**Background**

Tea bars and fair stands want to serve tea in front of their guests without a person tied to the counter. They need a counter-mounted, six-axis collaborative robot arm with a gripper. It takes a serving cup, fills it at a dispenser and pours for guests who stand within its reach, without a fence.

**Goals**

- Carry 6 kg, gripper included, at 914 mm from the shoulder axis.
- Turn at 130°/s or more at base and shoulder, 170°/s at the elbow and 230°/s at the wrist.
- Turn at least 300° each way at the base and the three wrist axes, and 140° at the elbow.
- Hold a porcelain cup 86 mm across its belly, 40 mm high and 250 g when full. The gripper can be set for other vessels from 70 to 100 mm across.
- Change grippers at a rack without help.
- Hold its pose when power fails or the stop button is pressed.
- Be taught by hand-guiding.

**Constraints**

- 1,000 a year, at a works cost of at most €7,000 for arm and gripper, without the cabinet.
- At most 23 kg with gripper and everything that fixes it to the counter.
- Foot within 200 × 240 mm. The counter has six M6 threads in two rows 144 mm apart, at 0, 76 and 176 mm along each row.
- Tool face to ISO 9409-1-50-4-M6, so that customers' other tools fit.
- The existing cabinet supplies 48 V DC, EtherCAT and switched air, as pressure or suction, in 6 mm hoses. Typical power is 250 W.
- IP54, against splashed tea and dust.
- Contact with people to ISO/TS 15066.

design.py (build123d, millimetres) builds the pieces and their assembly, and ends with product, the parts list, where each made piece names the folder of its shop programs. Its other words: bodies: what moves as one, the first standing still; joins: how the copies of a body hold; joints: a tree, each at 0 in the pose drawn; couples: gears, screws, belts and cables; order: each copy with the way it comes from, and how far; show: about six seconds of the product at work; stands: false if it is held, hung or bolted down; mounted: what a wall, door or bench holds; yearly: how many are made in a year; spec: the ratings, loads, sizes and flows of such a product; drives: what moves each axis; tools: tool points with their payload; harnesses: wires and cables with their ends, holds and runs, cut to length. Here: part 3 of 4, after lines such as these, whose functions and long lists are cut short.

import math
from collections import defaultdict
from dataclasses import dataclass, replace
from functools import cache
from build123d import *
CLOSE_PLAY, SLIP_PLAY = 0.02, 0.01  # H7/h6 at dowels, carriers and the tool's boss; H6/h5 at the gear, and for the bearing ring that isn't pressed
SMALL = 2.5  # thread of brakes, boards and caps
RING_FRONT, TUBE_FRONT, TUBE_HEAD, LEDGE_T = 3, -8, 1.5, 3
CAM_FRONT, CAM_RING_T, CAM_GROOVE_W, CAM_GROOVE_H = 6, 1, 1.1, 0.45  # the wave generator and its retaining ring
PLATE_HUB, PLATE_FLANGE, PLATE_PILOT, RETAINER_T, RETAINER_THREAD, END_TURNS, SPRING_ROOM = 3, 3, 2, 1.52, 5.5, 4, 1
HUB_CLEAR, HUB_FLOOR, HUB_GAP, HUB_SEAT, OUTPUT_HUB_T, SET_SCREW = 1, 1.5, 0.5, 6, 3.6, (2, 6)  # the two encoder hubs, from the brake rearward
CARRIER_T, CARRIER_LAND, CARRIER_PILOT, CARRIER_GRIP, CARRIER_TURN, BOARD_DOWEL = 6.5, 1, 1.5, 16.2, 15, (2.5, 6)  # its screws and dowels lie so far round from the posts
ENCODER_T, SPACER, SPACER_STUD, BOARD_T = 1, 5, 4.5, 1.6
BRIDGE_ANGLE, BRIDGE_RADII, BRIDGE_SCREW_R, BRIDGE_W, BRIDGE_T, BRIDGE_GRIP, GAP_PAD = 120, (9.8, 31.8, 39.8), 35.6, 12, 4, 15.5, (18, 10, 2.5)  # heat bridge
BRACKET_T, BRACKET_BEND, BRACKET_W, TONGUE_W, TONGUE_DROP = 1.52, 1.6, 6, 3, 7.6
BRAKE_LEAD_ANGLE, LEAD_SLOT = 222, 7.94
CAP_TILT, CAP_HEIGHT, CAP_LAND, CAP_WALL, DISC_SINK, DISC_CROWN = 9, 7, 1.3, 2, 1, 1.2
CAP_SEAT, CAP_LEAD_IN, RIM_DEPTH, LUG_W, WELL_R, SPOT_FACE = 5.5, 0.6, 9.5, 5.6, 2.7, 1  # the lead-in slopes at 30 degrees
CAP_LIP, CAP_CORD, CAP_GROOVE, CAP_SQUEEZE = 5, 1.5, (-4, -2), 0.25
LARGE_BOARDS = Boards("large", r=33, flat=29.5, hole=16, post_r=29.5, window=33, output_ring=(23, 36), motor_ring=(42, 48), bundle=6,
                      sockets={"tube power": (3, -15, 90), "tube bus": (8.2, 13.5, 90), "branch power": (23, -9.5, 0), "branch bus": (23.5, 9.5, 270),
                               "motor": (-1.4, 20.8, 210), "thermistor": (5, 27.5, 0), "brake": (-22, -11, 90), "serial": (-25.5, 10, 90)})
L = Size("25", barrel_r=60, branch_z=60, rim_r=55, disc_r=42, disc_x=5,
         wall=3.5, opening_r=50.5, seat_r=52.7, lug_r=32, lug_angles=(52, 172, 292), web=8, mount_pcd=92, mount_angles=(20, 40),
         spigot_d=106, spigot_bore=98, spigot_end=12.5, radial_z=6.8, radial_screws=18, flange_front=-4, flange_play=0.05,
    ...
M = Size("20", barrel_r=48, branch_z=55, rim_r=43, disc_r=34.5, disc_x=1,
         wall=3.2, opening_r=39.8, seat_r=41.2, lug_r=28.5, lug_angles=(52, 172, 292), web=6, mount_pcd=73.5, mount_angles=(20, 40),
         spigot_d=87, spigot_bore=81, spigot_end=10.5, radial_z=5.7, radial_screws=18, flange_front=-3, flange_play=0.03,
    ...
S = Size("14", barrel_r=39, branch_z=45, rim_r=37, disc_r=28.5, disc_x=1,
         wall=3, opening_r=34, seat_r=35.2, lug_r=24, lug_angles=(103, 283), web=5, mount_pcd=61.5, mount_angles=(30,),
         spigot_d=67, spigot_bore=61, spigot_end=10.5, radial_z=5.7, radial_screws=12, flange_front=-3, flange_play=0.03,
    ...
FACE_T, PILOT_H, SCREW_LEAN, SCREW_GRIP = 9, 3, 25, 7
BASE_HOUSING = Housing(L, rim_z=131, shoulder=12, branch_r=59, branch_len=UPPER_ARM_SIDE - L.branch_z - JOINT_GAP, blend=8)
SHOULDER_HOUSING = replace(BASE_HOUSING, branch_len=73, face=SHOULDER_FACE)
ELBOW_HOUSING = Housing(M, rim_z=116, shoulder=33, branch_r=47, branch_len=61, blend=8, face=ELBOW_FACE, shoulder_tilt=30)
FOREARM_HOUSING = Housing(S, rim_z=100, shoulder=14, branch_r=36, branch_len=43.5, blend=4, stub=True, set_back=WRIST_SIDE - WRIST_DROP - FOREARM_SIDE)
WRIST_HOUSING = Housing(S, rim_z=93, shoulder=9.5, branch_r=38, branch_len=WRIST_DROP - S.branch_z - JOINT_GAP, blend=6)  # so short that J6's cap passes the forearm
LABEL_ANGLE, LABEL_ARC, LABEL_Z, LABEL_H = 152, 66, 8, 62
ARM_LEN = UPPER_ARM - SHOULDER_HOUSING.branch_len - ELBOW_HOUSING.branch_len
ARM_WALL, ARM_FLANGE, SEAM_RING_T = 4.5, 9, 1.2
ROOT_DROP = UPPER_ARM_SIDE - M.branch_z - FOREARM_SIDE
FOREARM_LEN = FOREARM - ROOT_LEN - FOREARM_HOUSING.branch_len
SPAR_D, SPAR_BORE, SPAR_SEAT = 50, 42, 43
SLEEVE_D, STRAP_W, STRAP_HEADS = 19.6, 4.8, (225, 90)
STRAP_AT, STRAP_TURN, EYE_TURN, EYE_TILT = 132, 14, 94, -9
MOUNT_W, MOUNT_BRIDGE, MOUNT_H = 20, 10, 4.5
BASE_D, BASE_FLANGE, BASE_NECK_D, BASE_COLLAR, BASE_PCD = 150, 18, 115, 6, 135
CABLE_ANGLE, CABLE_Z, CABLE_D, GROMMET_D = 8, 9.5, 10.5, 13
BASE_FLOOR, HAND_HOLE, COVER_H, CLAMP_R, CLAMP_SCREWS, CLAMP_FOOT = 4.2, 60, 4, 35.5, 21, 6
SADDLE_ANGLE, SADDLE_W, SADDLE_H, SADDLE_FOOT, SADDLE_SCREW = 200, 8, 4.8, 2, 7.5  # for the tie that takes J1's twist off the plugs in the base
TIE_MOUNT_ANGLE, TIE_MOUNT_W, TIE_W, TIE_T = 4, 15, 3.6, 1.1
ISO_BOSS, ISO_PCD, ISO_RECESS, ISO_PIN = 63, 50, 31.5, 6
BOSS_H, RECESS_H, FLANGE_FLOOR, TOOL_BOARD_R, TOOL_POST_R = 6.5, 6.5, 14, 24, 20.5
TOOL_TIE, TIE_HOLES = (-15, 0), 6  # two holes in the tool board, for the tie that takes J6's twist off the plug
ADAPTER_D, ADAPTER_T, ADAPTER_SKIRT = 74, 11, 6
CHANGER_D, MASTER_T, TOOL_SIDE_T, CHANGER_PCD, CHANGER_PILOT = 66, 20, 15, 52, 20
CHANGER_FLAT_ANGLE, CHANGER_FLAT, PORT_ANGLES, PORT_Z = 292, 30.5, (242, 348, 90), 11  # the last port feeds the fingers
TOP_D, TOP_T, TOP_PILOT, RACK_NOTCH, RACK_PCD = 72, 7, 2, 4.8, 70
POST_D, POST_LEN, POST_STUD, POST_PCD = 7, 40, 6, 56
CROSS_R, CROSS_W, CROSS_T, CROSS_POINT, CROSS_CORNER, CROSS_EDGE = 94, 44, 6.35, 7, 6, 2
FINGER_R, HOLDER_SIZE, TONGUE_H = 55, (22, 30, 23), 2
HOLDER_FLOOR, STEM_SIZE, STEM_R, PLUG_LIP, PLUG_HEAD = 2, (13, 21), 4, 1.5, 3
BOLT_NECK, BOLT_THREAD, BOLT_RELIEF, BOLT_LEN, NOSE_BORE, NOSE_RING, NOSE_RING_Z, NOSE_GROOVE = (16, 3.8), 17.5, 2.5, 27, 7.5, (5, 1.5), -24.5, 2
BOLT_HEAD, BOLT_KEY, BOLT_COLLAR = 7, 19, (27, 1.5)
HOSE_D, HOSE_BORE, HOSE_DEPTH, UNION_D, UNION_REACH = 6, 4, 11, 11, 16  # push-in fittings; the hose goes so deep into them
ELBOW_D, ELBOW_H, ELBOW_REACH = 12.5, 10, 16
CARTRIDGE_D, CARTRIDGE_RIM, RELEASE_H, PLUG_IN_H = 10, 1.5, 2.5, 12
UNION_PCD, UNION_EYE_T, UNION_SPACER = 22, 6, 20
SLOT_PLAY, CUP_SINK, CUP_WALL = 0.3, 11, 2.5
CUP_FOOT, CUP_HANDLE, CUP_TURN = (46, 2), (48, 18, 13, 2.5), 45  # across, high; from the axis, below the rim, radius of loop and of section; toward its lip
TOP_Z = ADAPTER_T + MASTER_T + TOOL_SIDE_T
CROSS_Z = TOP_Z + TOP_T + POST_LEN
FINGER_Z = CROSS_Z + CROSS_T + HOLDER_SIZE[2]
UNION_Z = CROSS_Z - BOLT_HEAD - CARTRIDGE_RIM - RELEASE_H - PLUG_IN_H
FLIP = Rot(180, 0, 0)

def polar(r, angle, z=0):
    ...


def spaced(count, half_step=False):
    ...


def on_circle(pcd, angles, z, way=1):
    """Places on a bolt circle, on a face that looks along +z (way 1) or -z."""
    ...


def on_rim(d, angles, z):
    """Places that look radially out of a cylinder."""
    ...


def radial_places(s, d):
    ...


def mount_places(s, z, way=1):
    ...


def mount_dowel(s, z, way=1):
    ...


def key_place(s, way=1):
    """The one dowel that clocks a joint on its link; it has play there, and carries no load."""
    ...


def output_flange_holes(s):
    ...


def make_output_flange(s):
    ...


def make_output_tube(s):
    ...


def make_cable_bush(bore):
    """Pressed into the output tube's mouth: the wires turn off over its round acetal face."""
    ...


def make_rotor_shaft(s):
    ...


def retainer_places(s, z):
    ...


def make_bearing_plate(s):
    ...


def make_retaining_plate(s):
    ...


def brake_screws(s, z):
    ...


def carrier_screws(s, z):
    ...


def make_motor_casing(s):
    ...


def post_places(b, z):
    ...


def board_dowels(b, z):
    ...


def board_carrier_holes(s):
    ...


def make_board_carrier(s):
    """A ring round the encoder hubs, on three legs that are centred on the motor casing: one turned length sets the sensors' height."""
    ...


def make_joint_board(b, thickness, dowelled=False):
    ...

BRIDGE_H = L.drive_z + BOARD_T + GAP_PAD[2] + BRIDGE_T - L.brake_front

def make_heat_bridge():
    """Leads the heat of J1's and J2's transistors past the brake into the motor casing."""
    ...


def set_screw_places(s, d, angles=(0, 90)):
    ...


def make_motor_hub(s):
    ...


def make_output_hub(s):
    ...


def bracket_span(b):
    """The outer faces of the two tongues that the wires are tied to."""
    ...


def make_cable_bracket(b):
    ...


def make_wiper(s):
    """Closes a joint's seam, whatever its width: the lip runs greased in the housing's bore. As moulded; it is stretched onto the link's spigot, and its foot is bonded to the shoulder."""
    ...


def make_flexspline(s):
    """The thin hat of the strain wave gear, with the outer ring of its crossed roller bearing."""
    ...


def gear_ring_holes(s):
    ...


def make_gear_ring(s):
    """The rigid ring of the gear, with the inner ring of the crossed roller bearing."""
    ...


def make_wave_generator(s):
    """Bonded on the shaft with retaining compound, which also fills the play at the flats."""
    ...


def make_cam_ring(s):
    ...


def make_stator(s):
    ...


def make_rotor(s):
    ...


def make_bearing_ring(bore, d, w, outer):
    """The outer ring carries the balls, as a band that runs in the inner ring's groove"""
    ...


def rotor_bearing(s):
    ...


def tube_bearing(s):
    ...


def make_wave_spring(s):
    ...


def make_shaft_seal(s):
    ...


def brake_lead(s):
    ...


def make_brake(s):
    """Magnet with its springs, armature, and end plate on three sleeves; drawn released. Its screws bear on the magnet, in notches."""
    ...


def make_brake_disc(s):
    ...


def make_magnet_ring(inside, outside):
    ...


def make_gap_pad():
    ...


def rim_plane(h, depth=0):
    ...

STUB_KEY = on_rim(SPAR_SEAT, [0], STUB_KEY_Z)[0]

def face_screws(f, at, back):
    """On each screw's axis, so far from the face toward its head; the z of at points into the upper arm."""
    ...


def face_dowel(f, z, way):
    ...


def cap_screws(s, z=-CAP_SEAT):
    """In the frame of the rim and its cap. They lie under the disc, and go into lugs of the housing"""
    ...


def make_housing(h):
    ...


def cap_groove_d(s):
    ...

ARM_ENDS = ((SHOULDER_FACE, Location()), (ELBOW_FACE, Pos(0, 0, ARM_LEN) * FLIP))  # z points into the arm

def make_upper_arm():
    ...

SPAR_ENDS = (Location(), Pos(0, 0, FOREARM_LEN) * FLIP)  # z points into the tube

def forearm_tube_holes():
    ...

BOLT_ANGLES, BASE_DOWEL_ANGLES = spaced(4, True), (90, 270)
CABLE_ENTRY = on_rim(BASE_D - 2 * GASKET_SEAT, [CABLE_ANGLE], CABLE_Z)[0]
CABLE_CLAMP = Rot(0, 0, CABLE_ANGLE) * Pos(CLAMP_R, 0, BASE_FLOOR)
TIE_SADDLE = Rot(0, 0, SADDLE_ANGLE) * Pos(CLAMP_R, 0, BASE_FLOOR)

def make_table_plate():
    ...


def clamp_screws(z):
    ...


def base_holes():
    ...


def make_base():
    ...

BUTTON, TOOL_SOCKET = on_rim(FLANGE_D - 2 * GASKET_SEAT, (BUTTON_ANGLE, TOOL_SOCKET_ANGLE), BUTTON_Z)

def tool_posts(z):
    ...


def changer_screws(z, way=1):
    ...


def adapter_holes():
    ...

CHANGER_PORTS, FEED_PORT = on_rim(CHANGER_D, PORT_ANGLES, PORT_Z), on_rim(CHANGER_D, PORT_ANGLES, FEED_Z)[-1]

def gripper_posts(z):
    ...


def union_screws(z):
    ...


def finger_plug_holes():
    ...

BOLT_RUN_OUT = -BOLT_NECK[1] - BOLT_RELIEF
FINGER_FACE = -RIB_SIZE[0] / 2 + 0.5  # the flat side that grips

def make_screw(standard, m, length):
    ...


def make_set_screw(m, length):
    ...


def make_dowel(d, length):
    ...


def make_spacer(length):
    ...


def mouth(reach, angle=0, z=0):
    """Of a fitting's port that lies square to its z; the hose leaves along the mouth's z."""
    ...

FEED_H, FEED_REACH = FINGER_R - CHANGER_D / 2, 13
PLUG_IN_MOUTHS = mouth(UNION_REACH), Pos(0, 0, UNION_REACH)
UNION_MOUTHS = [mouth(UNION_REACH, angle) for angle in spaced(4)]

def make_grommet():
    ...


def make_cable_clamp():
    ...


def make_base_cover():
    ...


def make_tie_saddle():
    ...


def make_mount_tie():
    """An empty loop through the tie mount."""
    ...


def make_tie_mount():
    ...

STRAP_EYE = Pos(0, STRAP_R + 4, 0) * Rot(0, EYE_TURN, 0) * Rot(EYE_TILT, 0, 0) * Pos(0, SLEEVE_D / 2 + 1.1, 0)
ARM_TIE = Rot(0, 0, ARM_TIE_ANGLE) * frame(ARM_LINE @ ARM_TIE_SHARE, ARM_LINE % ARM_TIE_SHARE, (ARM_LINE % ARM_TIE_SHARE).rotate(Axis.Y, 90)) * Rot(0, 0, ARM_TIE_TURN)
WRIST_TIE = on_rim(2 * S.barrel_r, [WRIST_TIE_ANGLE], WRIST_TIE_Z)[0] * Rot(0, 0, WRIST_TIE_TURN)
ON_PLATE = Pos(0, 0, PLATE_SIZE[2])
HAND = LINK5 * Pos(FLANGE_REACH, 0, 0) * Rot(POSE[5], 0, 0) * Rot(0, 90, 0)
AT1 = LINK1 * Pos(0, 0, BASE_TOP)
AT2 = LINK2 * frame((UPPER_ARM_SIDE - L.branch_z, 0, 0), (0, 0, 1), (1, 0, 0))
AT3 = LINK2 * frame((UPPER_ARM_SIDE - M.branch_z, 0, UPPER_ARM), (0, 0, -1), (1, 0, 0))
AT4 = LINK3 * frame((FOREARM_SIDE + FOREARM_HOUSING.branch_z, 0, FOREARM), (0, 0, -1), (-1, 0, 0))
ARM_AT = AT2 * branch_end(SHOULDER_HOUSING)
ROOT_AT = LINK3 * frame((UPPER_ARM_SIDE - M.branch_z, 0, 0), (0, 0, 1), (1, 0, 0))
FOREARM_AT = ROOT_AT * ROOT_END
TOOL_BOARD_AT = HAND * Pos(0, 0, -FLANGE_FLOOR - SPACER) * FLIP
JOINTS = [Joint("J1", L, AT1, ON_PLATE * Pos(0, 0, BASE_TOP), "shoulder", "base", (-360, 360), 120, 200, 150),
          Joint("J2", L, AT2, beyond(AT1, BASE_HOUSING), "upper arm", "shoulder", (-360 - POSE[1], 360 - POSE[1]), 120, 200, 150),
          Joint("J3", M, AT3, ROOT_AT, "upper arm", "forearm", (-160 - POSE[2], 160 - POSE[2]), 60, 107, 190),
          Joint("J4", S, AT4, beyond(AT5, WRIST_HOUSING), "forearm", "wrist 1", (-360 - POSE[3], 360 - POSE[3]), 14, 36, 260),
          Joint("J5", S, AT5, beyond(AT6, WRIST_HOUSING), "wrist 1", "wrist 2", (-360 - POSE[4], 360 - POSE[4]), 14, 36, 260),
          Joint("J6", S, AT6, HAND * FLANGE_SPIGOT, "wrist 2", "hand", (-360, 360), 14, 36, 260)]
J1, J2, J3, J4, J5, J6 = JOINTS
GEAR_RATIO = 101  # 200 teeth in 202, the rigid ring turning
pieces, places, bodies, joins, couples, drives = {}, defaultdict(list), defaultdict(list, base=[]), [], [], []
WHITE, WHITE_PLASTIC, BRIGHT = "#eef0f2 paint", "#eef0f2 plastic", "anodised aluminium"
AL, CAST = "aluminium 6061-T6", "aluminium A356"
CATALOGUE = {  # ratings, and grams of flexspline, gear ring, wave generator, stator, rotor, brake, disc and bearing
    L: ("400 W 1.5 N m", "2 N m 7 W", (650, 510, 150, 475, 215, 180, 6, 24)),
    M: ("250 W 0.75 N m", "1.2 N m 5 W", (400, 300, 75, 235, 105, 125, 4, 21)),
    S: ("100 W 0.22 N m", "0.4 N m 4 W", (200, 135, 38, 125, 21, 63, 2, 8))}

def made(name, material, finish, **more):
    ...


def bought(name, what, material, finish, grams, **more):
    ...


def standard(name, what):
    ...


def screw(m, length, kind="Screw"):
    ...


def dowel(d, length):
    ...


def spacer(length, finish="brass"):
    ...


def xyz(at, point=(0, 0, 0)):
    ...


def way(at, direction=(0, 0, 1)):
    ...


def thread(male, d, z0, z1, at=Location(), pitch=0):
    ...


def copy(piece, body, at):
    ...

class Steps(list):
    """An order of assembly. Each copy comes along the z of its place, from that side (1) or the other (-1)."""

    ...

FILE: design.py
def cartridge(j):
    """Gear, motor, brake, encoders and boards of a joint, built on the bench."""
    s, b, n, at, fixed, spins = j.size, j.size.boards, j.size.name, j.at, j.motor, j.name + " rotor"
    motor_rating, brake_rating, grams = CATALOGUE[s]
    gear, motor = f"strain wave reducer size {n}, 100:1, hat type with crossed roller bearing", f"frameless motor {s.stator_d} mm 48 V {motor_rating}, with thermistor"
    brake_name = f"spring-applied brake 48 V {brake_rating}"

    def bearing(steps, z, number=s.bearing, sizes=rotor_bearing(s), weight=grams[7], on=(fixed, spins)):
        what = f"BEARING {number}" if number in ("6803", "6805") else "ball bearing {} {}x{}x{}".format(number, *sizes)  # all are shielded or sealed
        rings = [copy(bought(f"Bearing {number} {part}", what, "bearing steel 100Cr6", "steel", weight * share), body, at * Pos(0, 0, z))
                 for part, body, share in zip(("outer", "inner"), on, (0.7, 0.3))]
        steps.bring(rings, at, 30)
        return rings

    def encoder_hub(kind, body, place, sizes, tracks):
        hub_steps = Steps()
        hub = hub_steps.put(made(f"{kind} hub {n}", "free-cutting steel 11SMnPb30", "blackened steel"), body, place)
        magnet = bought(f"{kind} magnet ring {n}", "multipole encoder ring {}x{} mm, 2 mm poles, {}".format(*sizes, tracks), "ferrite", "dark grey plastic", 1.5)
        hub_steps.put(magnet, body, place * Pos(0, 0, s.magnet_z), 10, glue=hub)
        return hub_steps, hub

    rotor_steps, motor_steps, flange_steps, steps = Steps(), Steps(), Steps(), Steps()
    shaft = rotor_steps.put(made(f"Rotor shaft {n}", "alloy steel 42CrMo4", "blackened steel"), spins, at)
    rotor = rotor_steps.put(bought(f"Rotor {n}", motor, "steel", "nickel", grams[4]), spins, at, 50, glue=shaft)
    rear_bearing = bearing(rotor_steps, s.collar_rear)

    j.casing = motor_steps.put(made(f"Motor casing {n}", AL, "aluminium"), fixed, at)
    j.stator = motor_steps.put(bought(f"Stator {n}", motor, "steel", "copper", grams[3]), fixed, at, 40, -1, glue=j.casing)
    motor_steps.put(dowel(3, 10), fixed, at * mount_dowel(s, s.web_front - 5.5)[0], 15, press=j.casing)

    j.flange = flange_steps.put(made(f"Output flange {n}", "aluminium 7075-T6", "aluminium"), j.output, j.out)
    tube = flange_steps.put(made(f"Output tube {n}", "stainless steel 304", "stainless steel"), j.output, j.out, 115, -1, press=j.flange)
    flange_steps.put(bought(f"Shaft seal {n}", f"lip seal NBR {s.journal_d}x{s.seal_d}x{s.seal_w}", "rubber NBR", "black rubber", 3), j.output, j.out, 110, press=j.flange)
    flange_steps.put(dowel(s.m, 10), j.output, j.out * Pos(0, 0, 10 - LEDGE_T) * key_place(s, -1)[0], 15, press=j.flange)
    flange_steps.put(made(f"Cable bush {s.tube_bore}", "acetal (POM)", "white plastic"), j.output, j.out * Pos(0, 0, TUBE_FRONT), 10, -1, press=tube)

    plate = steps.put(made(f"Bearing plate {n}", AL, "aluminium"), fixed, at)
    front_bearing = bearing(steps, s.collar_front - s.bearing_w)
    steps.put(made(f"Retaining plate {n}", "stainless steel 304", "stainless steel"), fixed, at * Pos(0, 0, s.collar_front))
    steps.drive(screw(SMALL, 6, "Button screw"), fixed, at, retainer_places(s, s.collar_front + RETAINER_T), 10)
    steps.fit(j.name + " shaft", rotor_steps, at, 50)
    steps.fit(j.name + " motor", motor_steps, at, 60)
    output_threads = [thread(False, s.m, 0, -gear_ring_holes(s).full, p) for p in gear_ring_holes(s).places]
    hat, rigid, cam = (copy(bought(f"Flexspline {n}", gear, "steel", "steel", grams[0]), fixed, at),
                       copy(bought(f"Gear ring {n}", gear, "steel", "steel", grams[1], threads=output_threads), j.output, j.out),
                       copy(bought(f"Wave generator {n}", gear, "steel", "steel", grams[2]), spins, at))
    steps.bring([hat, rigid, cam], at, 45, -1)
    steps.put(bought(f"Cam ring {n}", f"snap ring for a {s.shaft_d} mm shaft, {CAM_RING_T} mm thick", "spring steel", "blackened steel", 1, flexible=True), spins, at, 15, -1, snap=shaft)
    steps.drive(screw(s.m, {L: 30, M: 25, S: 20}[s]), fixed, at, on_circle(s.gear_pcd, spaced(s.gear_screws), s.gear_front, -1), 35)

    steps.put(bought(f"Wave spring {n}", f"wave spring washer for a {s.bearing_d} mm bearing", "spring steel", "blackened steel", 1, flexible=True), fixed, at, 20)
    j.brake, disc = (copy(bought(f"Brake {n}", brake_name, "steel", "zinc steel", grams[5]), fixed, at),
                     copy(bought(f"Brake disc {n}", brake_name, "steel", "blackened steel", grams[6]), spins, at))
    steps.bring([j.brake, disc], at, 25)
    steps.drive(screw(SMALL, 10 if s is S else 12, "Button screw"), fixed, at, brake_screws(s, s.brake_front + s.magnet_len), 20)
    hub_steps, motor_hub = encoder_hub("Motor", spins, at, b.motor_ring, "one track")
    end_bearing = bearing(hub_steps, s.tube_bearing_z, s.tube_bearing, tube_bearing(s), 3 if s is S else 6, (spins, j.output))
    steps.fit(j.name + " motor encoder", hub_steps, at, 15)  # pressed on while the shaft's front end still stands on an anvil
    steps.fit(j.name + " output", flange_steps, at, 110, -1)
    steps.drive(screw(s.m, 12), j.output, j.out, output_flange_holes(s)[0].places, 15)
    hub_steps, _ = encoder_hub("Output", j.output, j.out, b.output_ring, "two vernier tracks")
    set_screw = standard("Set screw M{}x{}".format(*SET_SCREW), "ISO4026 M{}x{}".format(*SET_SCREW))
    hub_steps.drive(set_screw, j.output, j.out, set_screw_places(s, s.tube_d - SLIP_PLAY + 2 * SET_SCREW[1]), 10)
    steps.fit(j.name + " output encoder", hub_steps, at, 15)

    carrier_steps = Steps()
    carrier = carrier_steps.put(made(f"Board carrier {n}", AL, "aluminium"), fixed, at)
    pins = carrier_steps.drive(dowel(*BOARD_DOWEL), fixed, at, board_dowels(b, s.encoder_z - board_carrier_holes(s)[2].full), 10)
    joins.extend([pin, carrier, "press"] for pin in pins)
    steps.fit(j.name + " carrier", carrier_steps, at, 30)
    steps.drive(screw(SMALL, 20), fixed, at, carrier_screws(s, s.brake_front + CARRIER_GRIP), 30)
    j.encoder = steps.put(made(f"Encoder board {b.name}", "FR4", "green plastic"), fixed, at * Pos(0, 0, s.encoder_z))
    steps.drive(spacer(SPACER), fixed, at, post_places(b, s.encoder_z + ENCODER_T), 10)
    j.board = steps.put(made(f"Drive board {s.drive}", "FR4", "green plastic"), fixed, at * Pos(0, 0, s.drive_z))
    if s is L:
        bridge_steps, foot = Steps(), at * Rot(0, 0, BRIDGE_ANGLE) * Pos(0, 0, s.brake_front)
        bridge = bridge_steps.put(made("Heat bridge", "aluminium 6063-T6", "aluminium"), fixed, foot)
        pad = bought("Gap pad", "insulating thermal pad {}x{}x{}, 6 W/mK".format(*GAP_PAD), "silicone", "grey rubber", 1.4)
        bridge_steps.put(pad, fixed, foot * Pos(BRIDGE_RADII[0] + GAP_PAD[0] / 2, 0, BRIDGE_H - BRIDGE_T - GAP_PAD[2]), 10, -1, glue=bridge)
        steps.fit(j.name + " heat bridge", bridge_steps, at, 45)
        steps.drive(screw(3, 20), fixed, foot, [Pos(BRIDGE_SCREW_R, 0, BRIDGE_GRIP)], 45)
    steps.drive(spacer(SPACER), fixed, at, post_places(b, s.drive_z + BOARD_T)[::2], 10)
    j.bracket = steps.put(made(f"Cable bracket {b.name}", "stainless steel 304", "stainless steel"), fixed, at * Pos(0, 0, s.bracket_z))
    tops = post_places(b, s.bracket_z + BRACKET_T)[::2] + [post_places(b, s.drive_z + BOARD_T)[1]]
    j.built = steps.drive(screw(SMALL, 5, "Button screw"), fixed, at, tops, 10)[-1]

    joins.extend([[front_bearing[1], shaft, "press"], [rear_bearing[1], shaft, "press"], [end_bearing[0], motor_hub, "press"], [motor_hub, shaft, "press"], [cam, shaft, "glue"]])
    couples.append({"follows": spins, "drive": j.name, "ratio": GEAR_RATIO, "between": [cam, hat if j in (J1, J2) else rigid], "unit": True})
    drives.append({"joint": j.name, "by": [j.stator, rotor], "rated": j.rated, "peak": j.peak, "speed": j.speed, "brake": True})
    return steps


def seat_cartridge(steps, j, link):
    """The cartridge's output flange goes into the link's spigot, its dowel into the ledge, and is held home while it is screwed from all round."""
    s = j.size
    steps.put(made(f"Wiper {s.name}", "rubber NBR", "black rubber"), j.output, j.out, 20, glue=link)
    steps.fit(j.name + " cartridge", cartridge(j), j.at, 30)
    steps.drive(screw(s.m, 10 if s is L else 8, "Sunk screw"), j.output, j.out, radial_places(s, s.spigot_d), 14)


def screw_housing(steps, j):
    s = j.size
    j.closed = steps.drive(screw(s.m, length := {L: 16, M: 12, S: 10}[s]), j.motor, j.at, mount_places(s, s.web_rear), length + 70)[-1]


def close_cap(steps, j, h):
    s, at = j.size, j.at * rim_plane(h).location
    cap_steps = Steps()
    cap = cap_steps.put(made(f"Cap {s.name}", "PC-ABS", "#9a9d98 plastic"), j.motor, at)
    seal = bought(f"Cap seal {s.name}", f"O-ring NBR {round(0.98 * cap_groove_d(s))}x{CAP_CORD}", "rubber NBR", "black rubber", 0.6)  # drawn stretched into its groove
    cap_steps.put(seal, j.motor, at * Pos(0, 0, sum(CAP_GROOVE) / 2), 10, -1)
    steps.fit(j.name + " cap", cap_steps, at, 30)
    steps.drive(screw(SMALL, 6, "Button screw"), j.motor, at, cap_screws(s, CAP_WALL - CAP_SEAT), 20)
    steps.put(made(f"Cap disc {s.name}", "PC-ABS", "#5b3cb4 plastic"), j.motor, at * Pos(s.disc_x, 0, CAP_HEIGHT - DISC_SINK), 10, glue=cap)  # on tape that peels off for service


order, upper_arm, elbow, hand = Steps(), Steps(), Steps(), Steps()

# base and shoulder; the six M6 screws in the plate's counterbores belong to the table, and are left out with it
plate = order.put(made("Table plate", AL, BRIGHT), "base", Location())
joins += [[pin, plate, "press"] for pin in order.drive(dowel(6, 16), "base", ON_PLATE, on_circle(BASE_PCD, BASE_DOWEL_ANGLES, -10), 20)]
base_steps = Steps()
base = base_steps.put(made("Base", AL, BRIGHT), "base", ON_PLATE)
grommet = base_steps.put(bought("Cable grommet", f"sealing grommet for a {CABLE_D} mm cable in a {GROMMET_D} mm hole", "rubber NBR", "black rubber", 1), "base", ON_PLATE * CABLE_ENTRY, press=base)
clamp = base_steps.put(bought("Cable clamp", f"saddle cable clamp for a {CABLE_D} mm cable, with two brass M3 inserts", "PA6", "black plastic", 2,
                              threads=[thread(False, 3, 0, -CLAMP_FOOT, p) for p in clamp_screws(0)]), "base", ON_PLATE * CABLE_CLAMP, 50)  # over the robot cable
clamped = base_steps.drive(screw(3, 10, "Sunk screw"), "base", ON_PLATE * CABLE_CLAMP, clamp_screws(0.2 - BASE_FLOOR), 15)[-1]
saddle = base_steps.put(bought("Tie saddle", f"screw-on saddle for a {TIE_W} mm cable tie", "PA6", "white plastic", 0.4), "base", ON_PLATE * TIE_SADDLE, 50)
base_steps.drive(screw(SMALL, 6, "Button screw"), "base", ON_PLATE * TIE_SADDLE, [Pos(0, SADDLE_SCREW, SADDLE_FOOT)], 50)
seat_cartridge(base_steps, J1, base)
base_steps.put(bought("Base cover", f"rubber end cover {HAND_HOLE}x{COVER_H}", "rubber NBR", "black rubber", 14), "base", ON_PLATE * Pos(0, 0, 0.1), 10, -1, press=base)  # once the plugs are mated
order.fit("foot", base_steps, ON_PLATE, 30)
order.drive(screw(8, 20), "base", ON_PLATE, base_holes()[0].places, 35)
pieces["Screw M8x20"]["finish"] = "zinc steel"
J1.housing = order.put(made("Base housing", CAST, WHITE), "shoulder", AT1, 130)
screw_housing(order, J1)
seat_cartridge(order, J2, J1.housing)

# upper arm, between its two empty housings
arm = upper_arm.put(made("Upper arm", CAST, WHITE), "upper arm", ARM_AT)
for j, h, name, (f, end) in ((J2, SHOULDER_HOUSING, "Shoulder", ARM_ENDS[0]), (J3, ELBOW_HOUSING, "Elbow", ARM_ENDS[1])):
    upper_arm.put(dowel(4, 10), "upper arm", ARM_AT * end * face_dowel(f, 6, -1)[0], 15, press=arm)
    upper_arm.put(bought(f"{name} seam ring", f"flat sealing ring NBR {2 * h.branch_r - 3}x{2 * h.branch_r}x{SEAM_RING_T}", "rubber NBR", "black rubber", 1), "upper arm", ARM_AT * end, 15, -1)
    j.housing = copy(made(f"{name} housing", CAST, WHITE), "upper arm", j.at)
    upper_arm.bring([j.housing], ARM_AT * end, 20, -1)
    upper_arm.drive(screw(f.m, 16 if j is J2 else 14), "upper arm", ARM_AT, face_screws(f, end, SCREW_GRIP), 150)
order.fit("upper arm", upper_arm, AT2, 130)
screw_housing(order, J2)

# elbow and forearm
STUB_DOWEL = STUB_KEY * Pos(0, 0, (SPAR_D - SPAR_SEAT) / 2 - 10)
forearm_root = elbow.put(made("Forearm root", CAST, WHITE), "forearm", ROOT_AT)
elbow.put(dowel(4, 10), "forearm", FOREARM_AT * STUB_DOWEL, 25, press=forearm_root)
seat_cartridge(elbow, J3, forearm_root)
order.fit("elbow", elbow, AT3, 120, -1)
screw_housing(order, J3)
spar = order.put(made("Forearm tube", AL, "aluminium"), "forearm", FOREARM_AT)
end_steps = Steps()
J4.housing = end_steps.put(made("Forearm housing", CAST, WHITE), "forearm", AT4)
end_steps.put(dowel(4, 10), "forearm", FOREARM_AT * SPAR_ENDS[1] * STUB_DOWEL, 25, press=J4.housing)
order.fit("forearm end", end_steps, FOREARM_AT, 30)
order.drive(screw(4, 10, "Sunk screw"), "forearm", FOREARM_AT, forearm_tube_holes()[0].places, 14)

# wrist: each cartridge comes with the next housing on its output
for j, after in ((J4, J5), (J5, J6), (J6, None)):
    wrist = Steps()
    if after:
        link = after.housing = wrist.put(made("Wrist housing", CAST, WHITE), j.output, after.at)
    else:
        link = tool_flange = wrist.put(made("Tool flange", AL, BRIGHT), "hand", HAND)
        wrist.drive(spacer(SPACER), "hand", HAND, tool_posts(-FLANGE_FLOOR), 50)
        tool_board = wrist.put(made("Tool board", "FR4", "green plastic"), "hand", TOOL_BOARD_AT, 45)
        wrist.drive(screw(SMALL, 5, "Button screw"), "hand", HAND, tool_posts(-FLANGE_FLOOR - SPACER - BOARD_T), 45)
        lit_button = "push button M12 with blue ring light and leads, 3.3 V"
        button = copy(bought("Guide button", lit_button, "stainless steel 304", "stainless steel", 7, threads=[thread(True, 12, 0, -9, pitch=1)]), "hand", HAND * BUTTON)
        wrist.bring([button, copy(bought("Guide button face", lit_button, "PC", "#2f7dff plastic", 0.2), "hand", HAND * BUTTON)], HAND * BUTTON, 15)
        tool_socket = wrist.put(bought("Tool socket", "panel socket M8 with leads, 4 pins, 24 V", "brass", "nickel", 5, threads=[thread(True, 8, 0, -9, pitch=1)]), "hand", HAND * TOOL_SOCKET, 15)
    seat_cartridge(wrist, j, link)
    order.fit(j.output, wrist, j.at, 110, -1)
    screw_housing(order, j)

# covers
for j, h in zip(JOINTS, (BASE_HOUSING, SHOULDER_HOUSING, ELBOW_HOUSING, FOREARM_HOUSING, WRIST_HOUSING, WRIST_HOUSING)):
    close_cap(order, j, h)
for turn in (0, 180):
    shell = copy(made("Forearm shell", "PC-ABS", WHITE_PLASTIC), "forearm", FOREARM_AT * Rot(0, 0, turn))
    order.bring([shell], FOREARM_AT * Rot(0, 0, turn) * Rot(-90, 0, 0), 45)
    joins.append([shell, spar, "snap"])
label = copy(bought("Rating label", "self-adhesive polyester label", "PET", "#c9ced4 plastic", 1), "shoulder", AT1 * Pos(0, 0, LABEL_Z) * Rot(0, 0, LABEL_ANGLE))
order.bring([label], AT1 * on_rim(0, [LABEL_ANGLE + LABEL_ARC / 2], 0)[0], 20)
joins.append([label, J1.housing, "glue"])
mount_at = ON_PLATE * Rot(0, 0, TIE_MOUNT_ANGLE) * Pos((BASE_D - TIE_MOUNT_W) / 2, 0, BASE_FLANGE)
tie_mount = copy(bought("Tie mount", f"self-adhesive cable tie mount {TIE_MOUNT_W}x{TIE_MOUNT_W}", "PA6", "#e4e2c6 plastic", 0.5), "base", mount_at)
order.bring([tie_mount], mount_at * Rot(0, 90, 0), 25)
joins.append([tie_mount, base, "glue"])
mount_tie = copy(bought("Mount tie", f"cable tie {TIE_W} mm", "PA6", "white plastic", 0.3, flexible=True), "base", mount_at)
order.append({"put": [mount_tie], "in_place": "tied"})
joins.append([mount_tie, tie_mount, "tie"])

# tool changer
FITTING = "PBT-GF30", "#dcdcd6 plastic"
ELBOW = bought("Elbow fitting", f"push-in elbow M5 for {HOSE_D} mm hose", *FITTING, 5, threads=[thread(True, 5, 0, -4)])
CHANGER = "pneumatic tool changer 66 mm, 10 kg, one air passage"
MASTER_AT, TOOL_SIDE_AT, TOP_AT, UNION_AT, CROSS_AT = (HAND * Pos(0, 0, z) for z in (ADAPTER_T, ADAPTER_T + MASTER_T, TOP_Z, UNION_Z, CROSS_Z))
adapter_steps = Steps()
adapter = adapter_steps.put(made("Adapter", AL, BRIGHT), "hand", HAND)
adapter_steps.put(dowel(6, 12), "hand", HAND * on_circle(ISO_PCD, [0], -5)[0], 15, -1, press=adapter)
order.fit("adapter", adapter_steps, HAND, 30)
order.drive(screw(6, 12), "hand", HAND * Pos(0, 0, -6.3), adapter_holes()[0].places, 25)
master = order.put(bought("Changer master", CHANGER, "aluminium", "#5c5a48 paint", 240, threads=[thread(False, 5, 0, -4.5, p) for p in CHANGER_PORTS]), "hand", MASTER_AT)
order.drive(screw(4, 25), "hand", MASTER_AT, changer_screws(MASTER_T - 5), 35)
PORT_ELBOWS = [MASTER_AT * port * Rot(0, 0, turn) for port, turn in zip(CHANGER_PORTS, (45, 45, 30))]
port_elbows = order.drive(ELBOW, "hand", Location(), PORT_ELBOWS, 15)

# gripper
hand.put(made("Gripper cross", AL, BRIGHT), "hand", CROSS_AT)
finger_joints, finger_ports = [], []
for k, angle in enumerate(spaced(4), 1):
    slot = CROSS_AT * Rot(0, 0, angle) * Pos(FINGER_R, 0, 0)
    root = slot * Pos(0, 0, FINGER_Z - CROSS_Z)
    holder = hand.put(made("Finger holder", AL, "#1b1b1d paint"), "hand", slot * Pos(0, 0, CROSS_T))
    finger_steps = Steps()
    plug = finger_steps.put(made("Finger plug", AL, BRIGHT, threads=[thread(False, 10, HOLDER_FLOOR, HOLDER_FLOOR + finger_plug_holes()[0].full, pitch=1)]), "hand", slot * Pos(0, 0, CROSS_T))
    finger = finger_steps.put(made("Finger", "silicone", "#1a1f9c rubber"), f"finger {k}", root, 15, snap=plug)
    hand.fit(f"plugged finger {k}", finger_steps, root, 25)
    bolt_steps = Steps()
    bolt = bolt_steps.put(made("Hollow bolt", AL, "black anodised aluminium", threads=[thread(True, 10, BOLT_RUN_OUT, -BOLT_THREAD, pitch=1)]), "hand", slot * FLIP)
    head, push_in = slot * FLIP * Pos(0, 0, BOLT_HEAD), f"push-in cartridge {CARTRIDGE_D} mm for {HOSE_D} mm hose"
    port = copy(bought("Push-in cartridge", push_in, "brass", "nickel", 2), "hand", head)
    bolt_steps.bring([port, copy(bought("Release ring", push_in, "acetal (POM)", "#1673d8 plastic", 0.2), "hand", head)], head, 12)
    joins.append([port, bolt, "press"])
    bolt_steps.put(standard("Bolt seal", "ORING {}x{}".format(*NOSE_RING)), "hand", slot * FLIP * Pos(0, 0, NOSE_RING_Z), 10, -1)
    hand.fit(f"hollow bolt {k}", bolt_steps, slot * FLIP, 30)
    finger_ports.append((port, slot * Pos(0, 0, UNION_Z - CROSS_Z) * Rot(0, 180, 0), angle == PORT_ANGLES[-1]))
    finger_joints.append({"name": f"finger {k}", "type": "hinge", "on": "hand", "moves": f"finger {k}", "at": xyz(root, (FINGER_FACE, 0, 0)), "axis": way(root, (0, -1, 0)),
                          "range": [-15, 25], "flexes": finger})
    drives.append({"joint": f"finger {k}", "by": [holder, finger], "rated": 0.25, "peak": 0.35, "speed": 200})
# The union, its four hoses and their fittings are joined on the bench, and the four stems are pressed home together; each cartridge's collet grips one all round.
PLUG_INS = [bought(f"Plug-in {kind}", f"push-in {kind} with a {HOSE_D} mm stem, for {HOSE_D} mm hose", *FITTING, grams) for kind, grams in (("elbow", 3), ("tee", 4))]
finger_fittings = [(copy(PLUG_INS[fed], "hand", at), at) for _, at, fed in finger_ports]
joins += [[fitting, port, "press"] for (fitting, _), (port, *_) in zip(finger_fittings, finger_ports)]
union = copy(bought("Cross union", f"push-in cross union for {HOSE_D} mm hose", *FITTING, 6), "hand", UNION_AT)
hand.drive(spacer(UNION_SPACER, "nickel"), "hand", CROSS_AT, union_screws(0), 10)
hand.bring([fitting for fitting, _ in finger_fittings] + [union], UNION_AT, 15, -1)
hand.drive(screw(SMALL, 10, "Button screw"), "hand", UNION_AT, union_screws(-UNION_EYE_T / 2), 15)
top_steps = Steps()
tool_side_threads = [thread(False, 4, 0, -9, p) for p in changer_screws(TOOL_SIDE_T)] + [thread(False, 5, 0, -4.5, FEED_PORT)]
top_steps.put(bought("Changer tool side", CHANGER, "aluminium", "#5c5a48 paint", 100, threads=tool_side_threads), "hand", TOOL_SIDE_AT)
FEED_AT = TOOL_SIDE_AT * FEED_PORT * Rot(0, 0, 180)
feed = top_steps.put(bought("Feed elbow", f"long push-in elbow M5 for {HOSE_D} mm hose", *FITTING, 7, threads=[thread(True, 5, 0, -4)]), "hand", FEED_AT, 10)
top_steps.put(made("Gripper top", AL, BRIGHT), "hand", TOP_AT)
top_steps.drive(screw(4, 14), "hand", TOP_AT, changer_screws(TOP_T), 15)
top_steps.drive(bought("Gripper post", f"round spacer M4x{POST_LEN}, {POST_D} mm across, male and female", "aluminium", "aluminium", 4, threads=[thread(True, 4, 0, -POST_STUD), thread(False, 4, POST_LEN, POST_LEN - 10)]),
                "hand", TOP_AT, gripper_posts(TOP_T), 10)
hand.fit("gripper top", top_steps, TOP_AT, 45, -1)
hand.drive(screw(4, 14, "Button screw"), "hand", CROSS_AT, gripper_posts(CROSS_T), 15)
order.fit("gripper", hand, HAND, 20)
MOUNTS = {"wrist": ("forearm", J4.housing, AT4 * WRIST_TIE), "arm": ("upper arm", arm, ARM_AT * ARM_TIE)}
sleeve_ties = {}
for name, (body, link, at) in MOUNTS.items():
    mount = order.put(bought(f"{name.title()} sleeve mount", f"self-adhesive cable tie mount {MOUNT_W}x{MOUNT_W} for curved faces", "PA6", "white plastic", 1.5), body, at, 15, glue=link)
    sleeve_ties[name] = {"tie": mount, "at": xyz(at, (0, 0, MOUNT_H + SLEEVE_D / 2)), "along": way(at, (1, 0, 0))}
STRAP = FOREARM_AT * Pos(0, 0, STRAP_AT) * Rot(0, 0, STRAP_TURN)
strap = copy(bought("Hose strap", "two linked cable ties 4.8 mm", "PA6", "white plastic", 3, flexible=True), "forearm", STRAP)
order.append({"put": [strap], "in_place": "tied"})
joins.append([strap, shell, "tie"])
order.put(bought("Tea cup", "porcelain serving cup", "porcelain", "white plastic", 70, prop=True), "hand", HAND * Pos(0, 0, FINGER_Z + CUP_SINK) * Rot(0, 0, CUP_TURN), 70)  # only the fingers hold it

# ================================================================ wiring
# Three rails of safe extra-low voltage come from the control cabinet through the robot cable, share one return and run from drive board to drive board.
# +48V, the bridges: 15 A without end and 30 A for a second, which the controller shares among the axes, behind the cabinet's 15 A breaker and contactors.
#   AWG16 and MR30 plugs (15 A, 30 A peak) carry it to the elbow; a 6.3 A fuse there guards the wrist, where each pole has three AWG24 wires on three 3 A pins.
#   The cabinet's brake chopper lies on the arm's side of the contactors and holds 54 V. Each drive has a suppressor, measures the rail and trips at 58 V.
# +48V_SAFE, brake coils and gate drivers: 0.75 A, behind a 1 A fuse and the cabinet's safety relay. No motor can feed it.
# +48V_LOGIC: 0.5 A, behind a 1 A fuse, always on. It gives 3.3 V, 0.3 A on each board, and 24 V, 0.5 A on the tool board.
# The stop button cuts +48V and +48V_SAFE: torque goes off and the brakes fall in, whatever the software does, and the encoders go on counting.
#   A brake opens only under its living drive, which stores the joint's turn whenever the brake closes.
#   To free a person, a hold-to-run key gives +48V_SAFE without +48V, and the pendant opens one brake at a time.
# PE runs with the rails, and meets each joint at a post of its drive board.
# EtherCAT: two twisted pairs, wired pin to pin; each board's outlet has them crossed.
# Through a joint all wires are fine-stranded, in PTFE, and lie loose in a braid. Beyond the tube's bush, except at J3, they make a turn round the axis, which winds and unwinds.
# Each motor: a three-phase bridge at J5 of its drive board; 8.3, 5.2 and 2.1 A in sizes 25, 20 and 14, and 14, 9.3 and 5.4 A for a second. Its thermistor: J9.
# Each brake: a low-side switch at J6, which opens as soon as +48V_SAFE falls; a suppressor across it ends the coil's current quickly.
# Both encoders of a joint: SPI at J7. Guide button and tool socket: J2 and J3 of the tool board.
# Air: three hoses from the cabinet's valves lock and unlock the changer, and curl or spread the fingers. They run outside in one sleeve, which is tied at three places
#   and has slack for each axis's whole range: a loop behind the upper arm for J1 and J2, the hanging bight for J3, and a loop behind the wrist for J4 to J6.
PAIRS = (("RX", "TX", ("yellow", "orange")), ("TX", "RX", ("white", "blue")))  # at an outlet, at an inlet, colours
CONTROL = (("+48V_LOGIC", "brown", 0.5), ("+48V_SAFE", "violet", 0.75))  # on the bus plug, after the pairs
POWER = {"+48V": "red", "GND": "black", "PE": "green-yellow"}
WRIST_PINS = ("+48V", "GND") * 3 + ("PE", "PE")
PHASES = {"U": "red", "V": "yellow", "W": "blue"}
ENCODER_WIRES = {"+3V3": "red", "GND": "black", "SCK": "yellow", "MISO": "green", "MOSI": "blue", "CS_MOTOR": "white", "CS_OUTPUT": "grey"}
BUTTON_WIRES = {"BUTTON": "white", "LAMP": "blue", "GND": "black"}
TOOL_WIRES = {"+24V": "brown", "OUT1": "white", "GND": "blue", "OUT2": "black"}
harnesses = []


def harness(name, after, ends, runs, **more):
    harnesses.append({"name": name, "after": after, "ends": ends, "runs": runs, **more})


def on_board(board, ref, **more):
    return {"board": board, "ref": ref, **more}


def end_at(unit, by, at, **more):
    return {"on": unit, "by": by, "at": xyz(at), "out": way(at), "row": way(at, (0, 1, 0)), **more}


def pin_to_pin(colours, size, amps, a="a", b="b", first=(1, 1)):
    return [[name, f"{a}.{first[0] + k}", f"{b}.{first[1] + k}", f"{size} {colour}", 0 if name == "PE" else amps] for k, (name, colour) in enumerate(colours.items())]


def control_wires(a, b, skip=0):
    return [[net, f"{a}.{skip + pin}", f"{b}.{pin}", "AWG26 PTFE flex " + colour, amps] for pin, (net, colour, amps) in enumerate(CONTROL, 5)]


def twisted_pairs(a, b, skip=0, net="OUT_{0}{2}>IN_{1}{2}"):
    """Two fine-stranded AWG30 wires each, twisted to 100 ohms, without a jacket."""
    return [{"kind": "2x0.05 twisted pair robot cable", "d": 1.2, "from": a, "to": b,
             "cores": [[net.format(leaves, arrives, pole), str(skip + pin), str(pin), colour, 0.02] for pin, (pole, colour) in enumerate(zip("PN", colours), 2 * k + 1)]}
            for k, (leaves, arrives, colours) in enumerate(PAIRS)]

def over(j, socket, toward):
    """A point above a plug of the drive board, halfway to a place beside it."""
    s, plug = j.size, Vector(j.size.boards.sockets[socket][:2])
    p = (plug + toward) / 2
    high = (13 if s is S else 23) if socket.endswith(("power", "motor")) else 12 if s is S else 14
    return xyz(j.at, (p.X, p.Y, s.drive_z + BOARD_T + high))


def tie_x(j, side):
    return 0 if side == "tube" else bracket_span(j.size.boards)[1] + j.size.boards.bundle / 2


def tie(j, side):
    return {"tie": j.bracket, "at": xyz(j.at, (tie_x(j, side), 0, j.size.bracket_z - 3)), "along": way(j.at)}


def down_tube(j):
    return [xyz(j.at, (0, 0, z)) for z in (j.size.tube_rear - 8, j.size.branch_z, TUBE_FRONT)]


def coil(at, turn, rows):
    """Points round an axis: radius, angle from turn, and z."""
    return [xyz(at, polar(r, turn + angle, z)) for r, angle, z in rows]


def down_branch(j):
    s = j.size
    return [xyz(j.at, (s.casing_d / 2 + 4, 0, s.brake_front + 4))]


MOTOR_WIRES = {L: ("AWG16 PTFE", 8.3), M: ("AWG18 PTFE", 5.2), S: ("AWG22 PTFE", 2.1)}
LEAD_LENGTHS = {L: (37, 37, 30, 58, 11), M: (35, 38, 36, 56, 11), S: (32, 28, 28, 52, 11)}  # from the stator to the fork, then phases and thermistor; brake; encoders
for j in JOINTS:
    s, b, (fork_len, motor_len, thermistor_len, brake_len, encoder_len) = j.size, j.size.boards, LEAD_LENGTHS[j.size]
    past = polar(max(b.flat + 2.5, s.lead_r), s.lead_angle, s.drive_z)
    leads = j.at * Rot(0, 0, s.lead_angle) * Pos(s.lead_r, 0, s.stator_rear)
    harness(j.name + " motor leads", j.built, {"a": end_at(j.stator, "lead", leads, pitch=1), "b": on_board(j.board, "J5", fitted_in_place=True, keyed="black plug and socket"), "c": on_board(j.board, "J9")},
            [["a", fork_len, "fork"], ["fork", motor_len, over(j, "motor", past), "b"], ["fork", thermistor_len, over(j, "thermistor", past), "c"]], holds={"fork": {"at": xyz(j.at, past), "along": way(j.at)}},
            wires=pin_to_pin(PHASES, *MOTOR_WIRES[s]) + pin_to_pin({"MOTOR_NTC": "white", "GND": "black"}, "AWG30 PTFE", 0.001, b="c", first=(4, 1)))
    past = polar(b.flat + 3, BRAKE_LEAD_ANGLE, s.bracket_z)
    leads = j.at * Pos(brake_lead(s)) * Rot(0, 0, BRAKE_LEAD_ANGLE)
    harness(j.name + " brake leads", j.built, {"a": end_at(j.brake, "lead", leads), "b": on_board(j.board, "J6")},
            [["a", brake_len, xyz(j.at, past), over(j, "brake", past), "b"]], wires=pin_to_pin({"+48V_SAFE": "red", "BRAKE": "black"}, "AWG28 silicone", 0.15))
    harness(j.name + " encoder cable", j.built, {"a": on_board(j.encoder, "J1"), "b": on_board(j.board, "J7")},
            [["a", encoder_len, "b"]], wires=pin_to_pin(ENCODER_WIRES, "AWG32 silicone", 0.03))


def tails(j, end, lengths):
    """The ends and runs from a bracket's tie to the power and bus plugs: at the board's outlet (end a) or its inlet (end b)."""
    side, refs = (j.size.outlet, ("J3", "J4")) if end == "a" else (j.size.inlet, ("J1", "J2"))
    ends = {f"{kind} {end}": on_board(j.board, ref, keyed="labelled " + ref) for kind, ref in zip(("power", "bus"), refs)}
    if (j.size, side) == (S, "tube"):
        ends["power " + end]["fitted_in_place"] = True
    return ends, [["tie " + end, length, over(j, f"{side} {kind}", Vector(tie_x(j, side), 0)), f"{kind} {end}"] for kind, length in zip(("power", "bus"), lengths)]


def power_wires(a, b, amps):
    if b.size is not S:
        return pin_to_pin(POWER, "AWG16 PTFE flex", amps, "power a", "power b")
    return [["+48V_FUSED>+48V" if (a, net) == (J3, "+48V") else net, f"power a.{pin}", f"power b.{pin}", "AWG24 PTFE flex " + POWER[net], round(amps / 3, 1) * (net != "PE")]
            for pin, net in enumerate(WRIST_PINS, 1)]


def daisy_chain(a, b, after, amps, points, lengths):
    """Power and bus from one joint's board to the next's, tied to the bracket at each end. It is threaded while its way is still open; only a wrist's power plug goes on afterwards."""
    (ends_a, runs_a), (ends_b, runs_b), later = tails(a, "a", lengths[1:3]), tails(b, "b", lengths[3:]), {"after": b.closed}
    harness(f"{a.name} to {b.name}", after, ends_a | {name: end | later for name, end in ends_b.items()}, [{"via": ["tie a", lengths[0], *points, "tie b"], "cover": "braid"}, *runs_a, *runs_b],
            holds={"tie a": tie(a, a.size.outlet), "tie b": tie(b, b.size.inlet) | later}, cables=twisted_pairs("bus a", "bus b"), wires=power_wires(a, b, amps) + control_wires("bus a", "bus b"))


shoulder_coil = coil(J2.out, 180, ((42, 15, -28), (38, 70, -20), (36, 130, -17), (35, 190, -17), (33, 250, -18), (30, 310, -22), (24, 370, -28), (11, 415, -27)))
daisy_chain(J1, J2, "@J2 cartridge", 15, shoulder_coil + down_tube(J2)[::-1], (399, 39, 31, 43, 31))
daisy_chain(J2, J3, J2.closed, 11.5, down_branch(J2) + [xyz(ARM_AT, (0, 0, z)) for z in (10, ARM_LEN - 10)] + down_branch(J3), (424, 39, 31, 43, 31))
round_the_bend = [xyz(ROOT_AT, (20, 0, 18 - ROOT_DROP)), xyz(FOREARM_AT), xyz(FOREARM_AT, (0, 0, FOREARM_LEN - 10))]
daisy_chain(J3, J4, "@J3 cartridge", 6.3, down_tube(J3) + round_the_bend + down_branch(J4), (550, 34, 31, 27, 28))
for a, b, amps in ((J4, J5, 4.2), (J5, J6, 2.1)):
    wrist_coil = coil(a.out, 180, ((26, 25, -21), (25, 80, -17), (24, 135, -12), (22, 190, -11), (23, 245, -14), (21, 300, -19), (10, 335, -20)))
    daisy_chain(a, b, f"@{a.name} cartridge", amps, down_tube(a) + wrist_coil[::-1], (265, 27, 34, 27, 28))
ends, runs = tails(J6, "a", (27, 34))
tool_coil = coil(TOOL_BOARD_AT, 0, ((8, 185, 10), (16, 140, 13), (17, 85, 15), (17, 30, 15), (17, -25, 15), (18, -80, 14), (18, -135, 7)))
tool_tail = [xyz(TOOL_BOARD_AT, p) for p in ((-12, 7, 5), (-4, 9, 11))]
harness("J6 to tool", "@J6 cartridge", ends | {"b": on_board(tool_board, "J1", after=tool_socket)},
        [{"via": ["tie a", 240, *down_tube(J6), *tool_coil, "tie b"], "cover": "braid"}, ["tie b", 33, *tool_tail, "b"], *runs],
        holds={"tie a": tie(J6, "tube"), "tie b": {"tie": tool_board, "at": xyz(TOOL_BOARD_AT, (*TOOL_TIE, BOARD_T + 1.8)), "along": way(TOOL_BOARD_AT, (0, 1, 0)), "after": tool_socket}},
        wires=[control_wires("bus a", "b")[0], ["GND", "power a.2", "b.6", "AWG26 PTFE flex black", 0.5]], cables=twisted_pairs("bus a", "b"))
for name, unit, at, ref, colours, length, amps in (("Button leads", button, BUTTON, "J2", BUTTON_WIRES, 24, 0.3), ("Tool socket leads", tool_socket, TOOL_SOCKET, "J3", TOOL_WIRES, 22, 0.5)):
    harness(name, unit, {"a": end_at(unit, "lead", HAND * at * Pos(0, 0, -9) * FLIP, pitch=1), "b": on_board(tool_board, ref)}, [["a", length, "b"]], wires=pin_to_pin(colours, "AWG28 silicone", amps))

# ---------------------------------------------------------------- robot cable and air hoses
CABLE_WAY = [[130, 20, 18], [177, 36, 10], [244, 49, 6], [328, 43, 6]]
MOUTH = {"at": [-281, 535, 231], "along": [-0.26, 0.87, -0.42]}
VALVES = {"by": "open", "at": [330, 60, 10], "out": [-1, 0.65, 0.15]}
AIR_WAYS = {  # each run's cut length and way; the three service loops lie behind the arm
    "lock": [178, [-205, 495, 310], [-240, 480, 290], [-265, 495, 255]],
    "unlock": [84, [-265, 510, 250]],
    "fingers": [133, [-260, 565, 290], [-275, 535, 285], [-280, 520, 260]],
    "wrist loop": [975, [-310, 640, 170], [-350, 750, 135], [-410, 830, 195], [-440, 800, 305], [-410, 695, 350], [-360, 585, 345], [-310, 475, 325]],
    "forearm": [230, [-290, 280, 375], [-250, 225, 410]],
    "bight": [850, [-95, 315, 335], [-65, 400, 225], [-35, 405, 90], [15, 295, 35], [50, 200, 125]],
    "base loop": [1350, [115, 255, 405], [115, 415, 450], [85, 550, 365], [60, 575, 200], [70, 480, 65], [115, 330, 10], [200, 185, 10]],
}
HOSE = {"kind": f"PU hose {HOSE_D}x{HOSE_BORE}", "d": HOSE_D, "colour": "blue"}
# It is clamped in the open base and ends there in two plugs. To change it, these are parted through the hand hole, and the clamp is undone from beneath.
JACKET_LEN = 16  # beyond the clamp's middle
IN_BASE = ON_PLATE * Rot(0, 0, CABLE_ANGLE)
JACKET_END = IN_BASE * on_rim(2 * (CLAMP_R - JACKET_LEN), [0], CABLE_Z)[0]
CORES = ([(net, colour + " 2.5 mm2", 15 * (net != "PE")) for net, colour in POWER.items()]
         + [(f"IN_{arrives}{pole}", colour, 0.02) for _, arrives, colours in PAIRS for pole, colour in zip("PN", colours)] + list(CONTROL))
BASE_PLUGS = {"power": ("MR60", (-12, 12, CABLE_Z)), "bus": ("Micro-Fit 2x3", (-8, 29, CABLE_Z))}


def base_plug(name, out, **more):
    by, at = BASE_PLUGS[name]
    return {"by": by, "at": xyz(IN_BASE, at), "out": way(IN_BASE, (out, 0, 0)), "row": way(IN_BASE, (0, 1, 0)), **more}


harness("Robot cable", grommet, {"cabinet": {"by": "open", "at": CABLE_WAY[-1], "out": [-1, 0, 0]}, "jacket": {"by": "strip", "at": xyz(JACKET_END), "along": way(JACKET_END, (0, 0, -1))}}
        | {name: base_plug(name, 1, mates=f"Base to J1.{name} a", fitted_in_place=True) for name in BASE_PLUGS},
        [["cabinet", 298, *CABLE_WAY[-2::-1], xyz(ON_PLATE * CABLE_ENTRY), "clamp", JACKET_LEN, "jacket"], ["jacket", 24, "power"], ["jacket", 43, "bus"]],
        holds={"clamp": {"by": clamp, "at": xyz(IN_BASE, (CLAMP_R, 0, CABLE_Z)), "along": way(JACKET_END), "after": clamped}},
        cables=[{"kind": "9x0.14 screened hybrid cable", "d": CABLE_D, "from": "cabinet", "to": "jacket", "cores": [[net, str(pin), str(pin), *rest] for pin, (net, *rest) in enumerate(CORES, 1)]},
                *twisted_pairs("jacket", "bus", 3, "IN_{1}{2}")],
        wires=pin_to_pin(POWER, "2.5 mm2 PTFE flex", 15, "jacket", "power") + control_wires("jacket", "bus", 3))
base_coil = coil(ON_PLATE, SADDLE_ANGLE, ((34, 50, 14), (32, 105, 19), (30, 160, 22), (30, 220, 21), (30, 280, 21), (27, 340, 19), (21, 390, 13), (10, 425, 13)))
ends, runs = tails(J1, "b", (43, 31))
harness("Base to J1", "@J1 cartridge", ends | {name + " a": base_plug(name, -1, mates="Robot cable." + name) for name in BASE_PLUGS},
        [["power a", 26, "tie a"], ["bus a", 48, "tie a"], {"via": ["tie a", 367, *base_coil, *down_tube(J1)[::-1], "tie b"], "cover": "braid"}, *runs],
        holds={"tie a": {"tie": saddle, "at": xyz(ON_PLATE * TIE_SADDLE, (0, 0, SADDLE_H + L.boards.bundle / 2)), "along": way(TIE_SADDLE, (0, 1, 0))}, "tie b": tie(J1, "tube")},
        cables=twisted_pairs("bus a", "bus b", net="IN_{1}{2}"), wires=power_wires(None, J1, 15) + control_wires("bus a", "bus b"))


def straight_hose(name, after, *ends):
    (a, at_a), (b, at_b) = ends
    harness(name, after, {"a": end_at(a, "fitting", at_a), "b": end_at(b, "fitting", at_b)}, [["a", round((at_a.position - at_b.position).length, 1), "b"]], cables=[HOSE | {"colour": "white", "from": "a", "to": "b"}])


# The fingers are set along their slots, and their hoses cut, once for the vessel that this gripper serves; for another, the arm changes grippers.
for k, ((fitting, at), (*_, fed), outlet) in enumerate(zip(finger_fittings, finger_ports, UNION_MOUTHS), 1):
    straight_hose(f"Finger hose {k}", union, (union, UNION_AT * outlet), (fitting, at * PLUG_IN_MOUTHS[0]))
    if fed:
        straight_hose("Feed hose", "@gripper top", (feed, FEED_AT * mouth(FEED_REACH, z=FEED_H)), (fitting, at * PLUG_IN_MOUTHS[1]))
AIR = ("lock", "unlock", "fingers")
harness("Air hoses", strap, {name: end_at(fitting, "fitting", at * mouth(ELBOW_REACH, z=ELBOW_H)) for name, fitting, at in zip(AIR, port_elbows, PORT_ELBOWS)} | {"valves": VALVES},
        [[name, *AIR_WAYS[name], "mouth"] for name in AIR]
        + [{"via": ["mouth", *AIR_WAYS["wrist loop"], "wrist", *AIR_WAYS["forearm"], "strap", *AIR_WAYS["bight"], "arm", *AIR_WAYS["base loop"], "valves"],
            "cover": "conduit 14"}],  # a fabric sleeve
        holds={"mouth": MOUTH, "strap": {"by": strap, "at": xyz(STRAP * STRAP_EYE), "along": way(STRAP * STRAP_EYE)}} | sleeve_ties,
        cables=[HOSE | {"from": name, "to": "valves"} for name in AIR])

if __name__ == "__main__":
    assembly = Compound(children=[
        *[at * make_table_plate() for at in places["Table plate"]],  # Table plate
        *[at * make_dowel(6, 16) for at in places["Dowel 6x16"]],  # Dowel 6x16
        *[at * make_base() for at in places["Base"]],  # Base
        *[at * make_screw("ISO4762", 8, 20) for at in places["Screw M8x20"]],  # Screw M8x20
        *[at * make_grommet() for at in places["Cable grommet"]],  # Cable grommet
        *[at * make_cable_clamp() for at in places["Cable clamp"]],  # Cable clamp
        *[at * make_screw("ISO10642", 3, 10) for at in places["Sunk screw M3x10"]],  # Sunk screw M3x10
        *[at * make_tie_saddle() for at in places["Tie saddle"]],  # Tie saddle
        *[at * make_base_cover() for at in places["Base cover"]],  # Base cover
        *[at * make_tie_mount() for at in places["Tie mount"]],  # Tie mount
        *[at * make_mount_tie() for at in places["Mount tie"]],  # Mount tie
        *[at * make_wiper(L) for at in places["Wiper 25"]],  # Wiper 25
        *[at * make_rotor_shaft(L) for at in places["Rotor shaft 25"]],  # Rotor shaft 25
        *[at * make_rotor(L) for at in places["Rotor 25"]],  # Rotor 25
        *[at * make_bearing_ring(*rotor_bearing(L), outer=True) for at in places["Bearing 6806 outer"]],  # Bearing 6806 outer
        *[at * make_bearing_ring(*rotor_bearing(L), outer=False) for at in places["Bearing 6806 inner"]],  # Bearing 6806 inner
        *[at * make_motor_casing(L) for at in places["Motor casing 25"]],  # Motor casing 25
        *[at * make_stator(L) for at in places["Stator 25"]],  # Stator 25
        *[at * make_dowel(3, 10) for at in places["Dowel 3x10"]],  # Dowel 3x10
        *[at * make_output_flange(L) for at in places["Output flange 25"]],  # Output flange 25
        *[at * make_shaft_seal(L) for at in places["Shaft seal 25"]],  # Shaft seal 25
        *[at * make_output_tube(L) for at in places["Output tube 25"]],  # Output tube 25
        *[at * make_cable_bush(L.tube_bore) for at in places["Cable bush 18"]],  # Cable bush 18
        *[at * make_bearing_plate(L) for at in places["Bearing plate 25"]],  # Bearing plate 25
        *[at * make_retaining_plate(L) for at in places["Retaining plate 25"]],  # Retaining plate 25
        *[at * make_screw("ISO7380", 2.5, 6) for at in places["Button screw M2.5x6"]],  # Button screw M2.5x6
        *[at * make_flexspline(L) for at in places["Flexspline 25"]],  # Flexspline 25
        *[at * make_gear_ring(L) for at in places["Gear ring 25"]],  # Gear ring 25
        *[at * make_wave_generator(L) for at in places["Wave generator 25"]],  # Wave generator 25
        *[at * make_cam_ring(L) for at in places["Cam ring 25"]],  # Cam ring 25
        *[at * make_screw("ISO4762", 4, 30) for at in places["Screw M4x30"]],  # Screw M4x30
        *[at * make_screw("ISO4762", 4, 12) for at in places["Screw M4x12"]],  # Screw M4x12
        *[at * make_wave_spring(L) for at in places["Wave spring 25"]],  # Wave spring 25
        *[at * make_brake(L) for at in places["Brake 25"]],  # Brake 25
        *[at * make_brake_disc(L) for at in places["Brake disc 25"]],  # Brake disc 25
        *[at * make_board_carrier(L) for at in places["Board carrier 25"]],  # Board carrier 25
        *[at * make_screw("ISO7380", 2.5, 12) for at in places["Button screw M2.5x12"]],  # Button screw M2.5x12
        *[at * make_screw("ISO4762", 2.5, 20) for at in places["Screw M2.5x20"]],  # Screw M2.5x20
        *[at * make_dowel(*BOARD_DOWEL) for at in places["Dowel 2.5x6"]],  # Dowel 2.5x6
        *[at * make_set_screw(*SET_SCREW) for at in places["Set screw M2x6"]],  # Set screw M2x6
        *[at * make_motor_hub(L) for at in places["Motor hub 25"]],  # Motor hub 25
        *[at * make_magnet_ring(*L.boards.motor_ring) for at in places["Motor magnet ring 25"]],  # Motor magnet ring 25
        *[at * make_bearing_ring(*tube_bearing(L), outer=True) for at in places["Bearing 6704 outer"]],  # Bearing 6704 outer
        *[at * make_bearing_ring(*tube_bearing(L), outer=False) for at in places["Bearing 6704 inner"]],  # Bearing 6704 inner
        *[at * make_output_hub(L) for at in places["Output hub 25"]],  # Output hub 25
        *[at * make_magnet_ring(*L.boards.output_ring) for at in places["Output magnet ring 25"]],  # Output magnet ring 25
        *[at * make_joint_board(LARGE_BOARDS, ENCODER_T, dowelled=True) for at in places["Encoder board large"]],  # Encoder board large
        *[at * make_spacer(5) for at in places["Spacer 5 mm"]],  # Spacer 5 mm
        *[at * make_joint_board(LARGE_BOARDS, BOARD_T) for at in places["Drive board large"]],  # Drive board large
        *[at * make_heat_bridge() for at in places["Heat bridge"]],  # Heat bridge
        *[at * make_gap_pad() for at in places["Gap pad"]],  # Gap pad
        *[at * make_cable_bracket(LARGE_BOARDS) for at in places["Cable bracket large"]],  # Cable bracket large
        *[at * make_screw("ISO10642", 4, 10) for at in places["Sunk screw M4x10"]],  # Sunk screw M4x10
        *[at * make_housing(BASE_HOUSING) for at in places["Base housing"]],  # Base housing
        *[at * make_screw("ISO4762", 4, 16) for at in places["Screw M4x16"]],  # Screw M4x16
        *[at * make_upper_arm() for at in places["Upper arm"]],  # Upper arm
        *[at * make_dowel(4, 10) for at in places["Dowel 4x10"]],  # Dowel 4x10
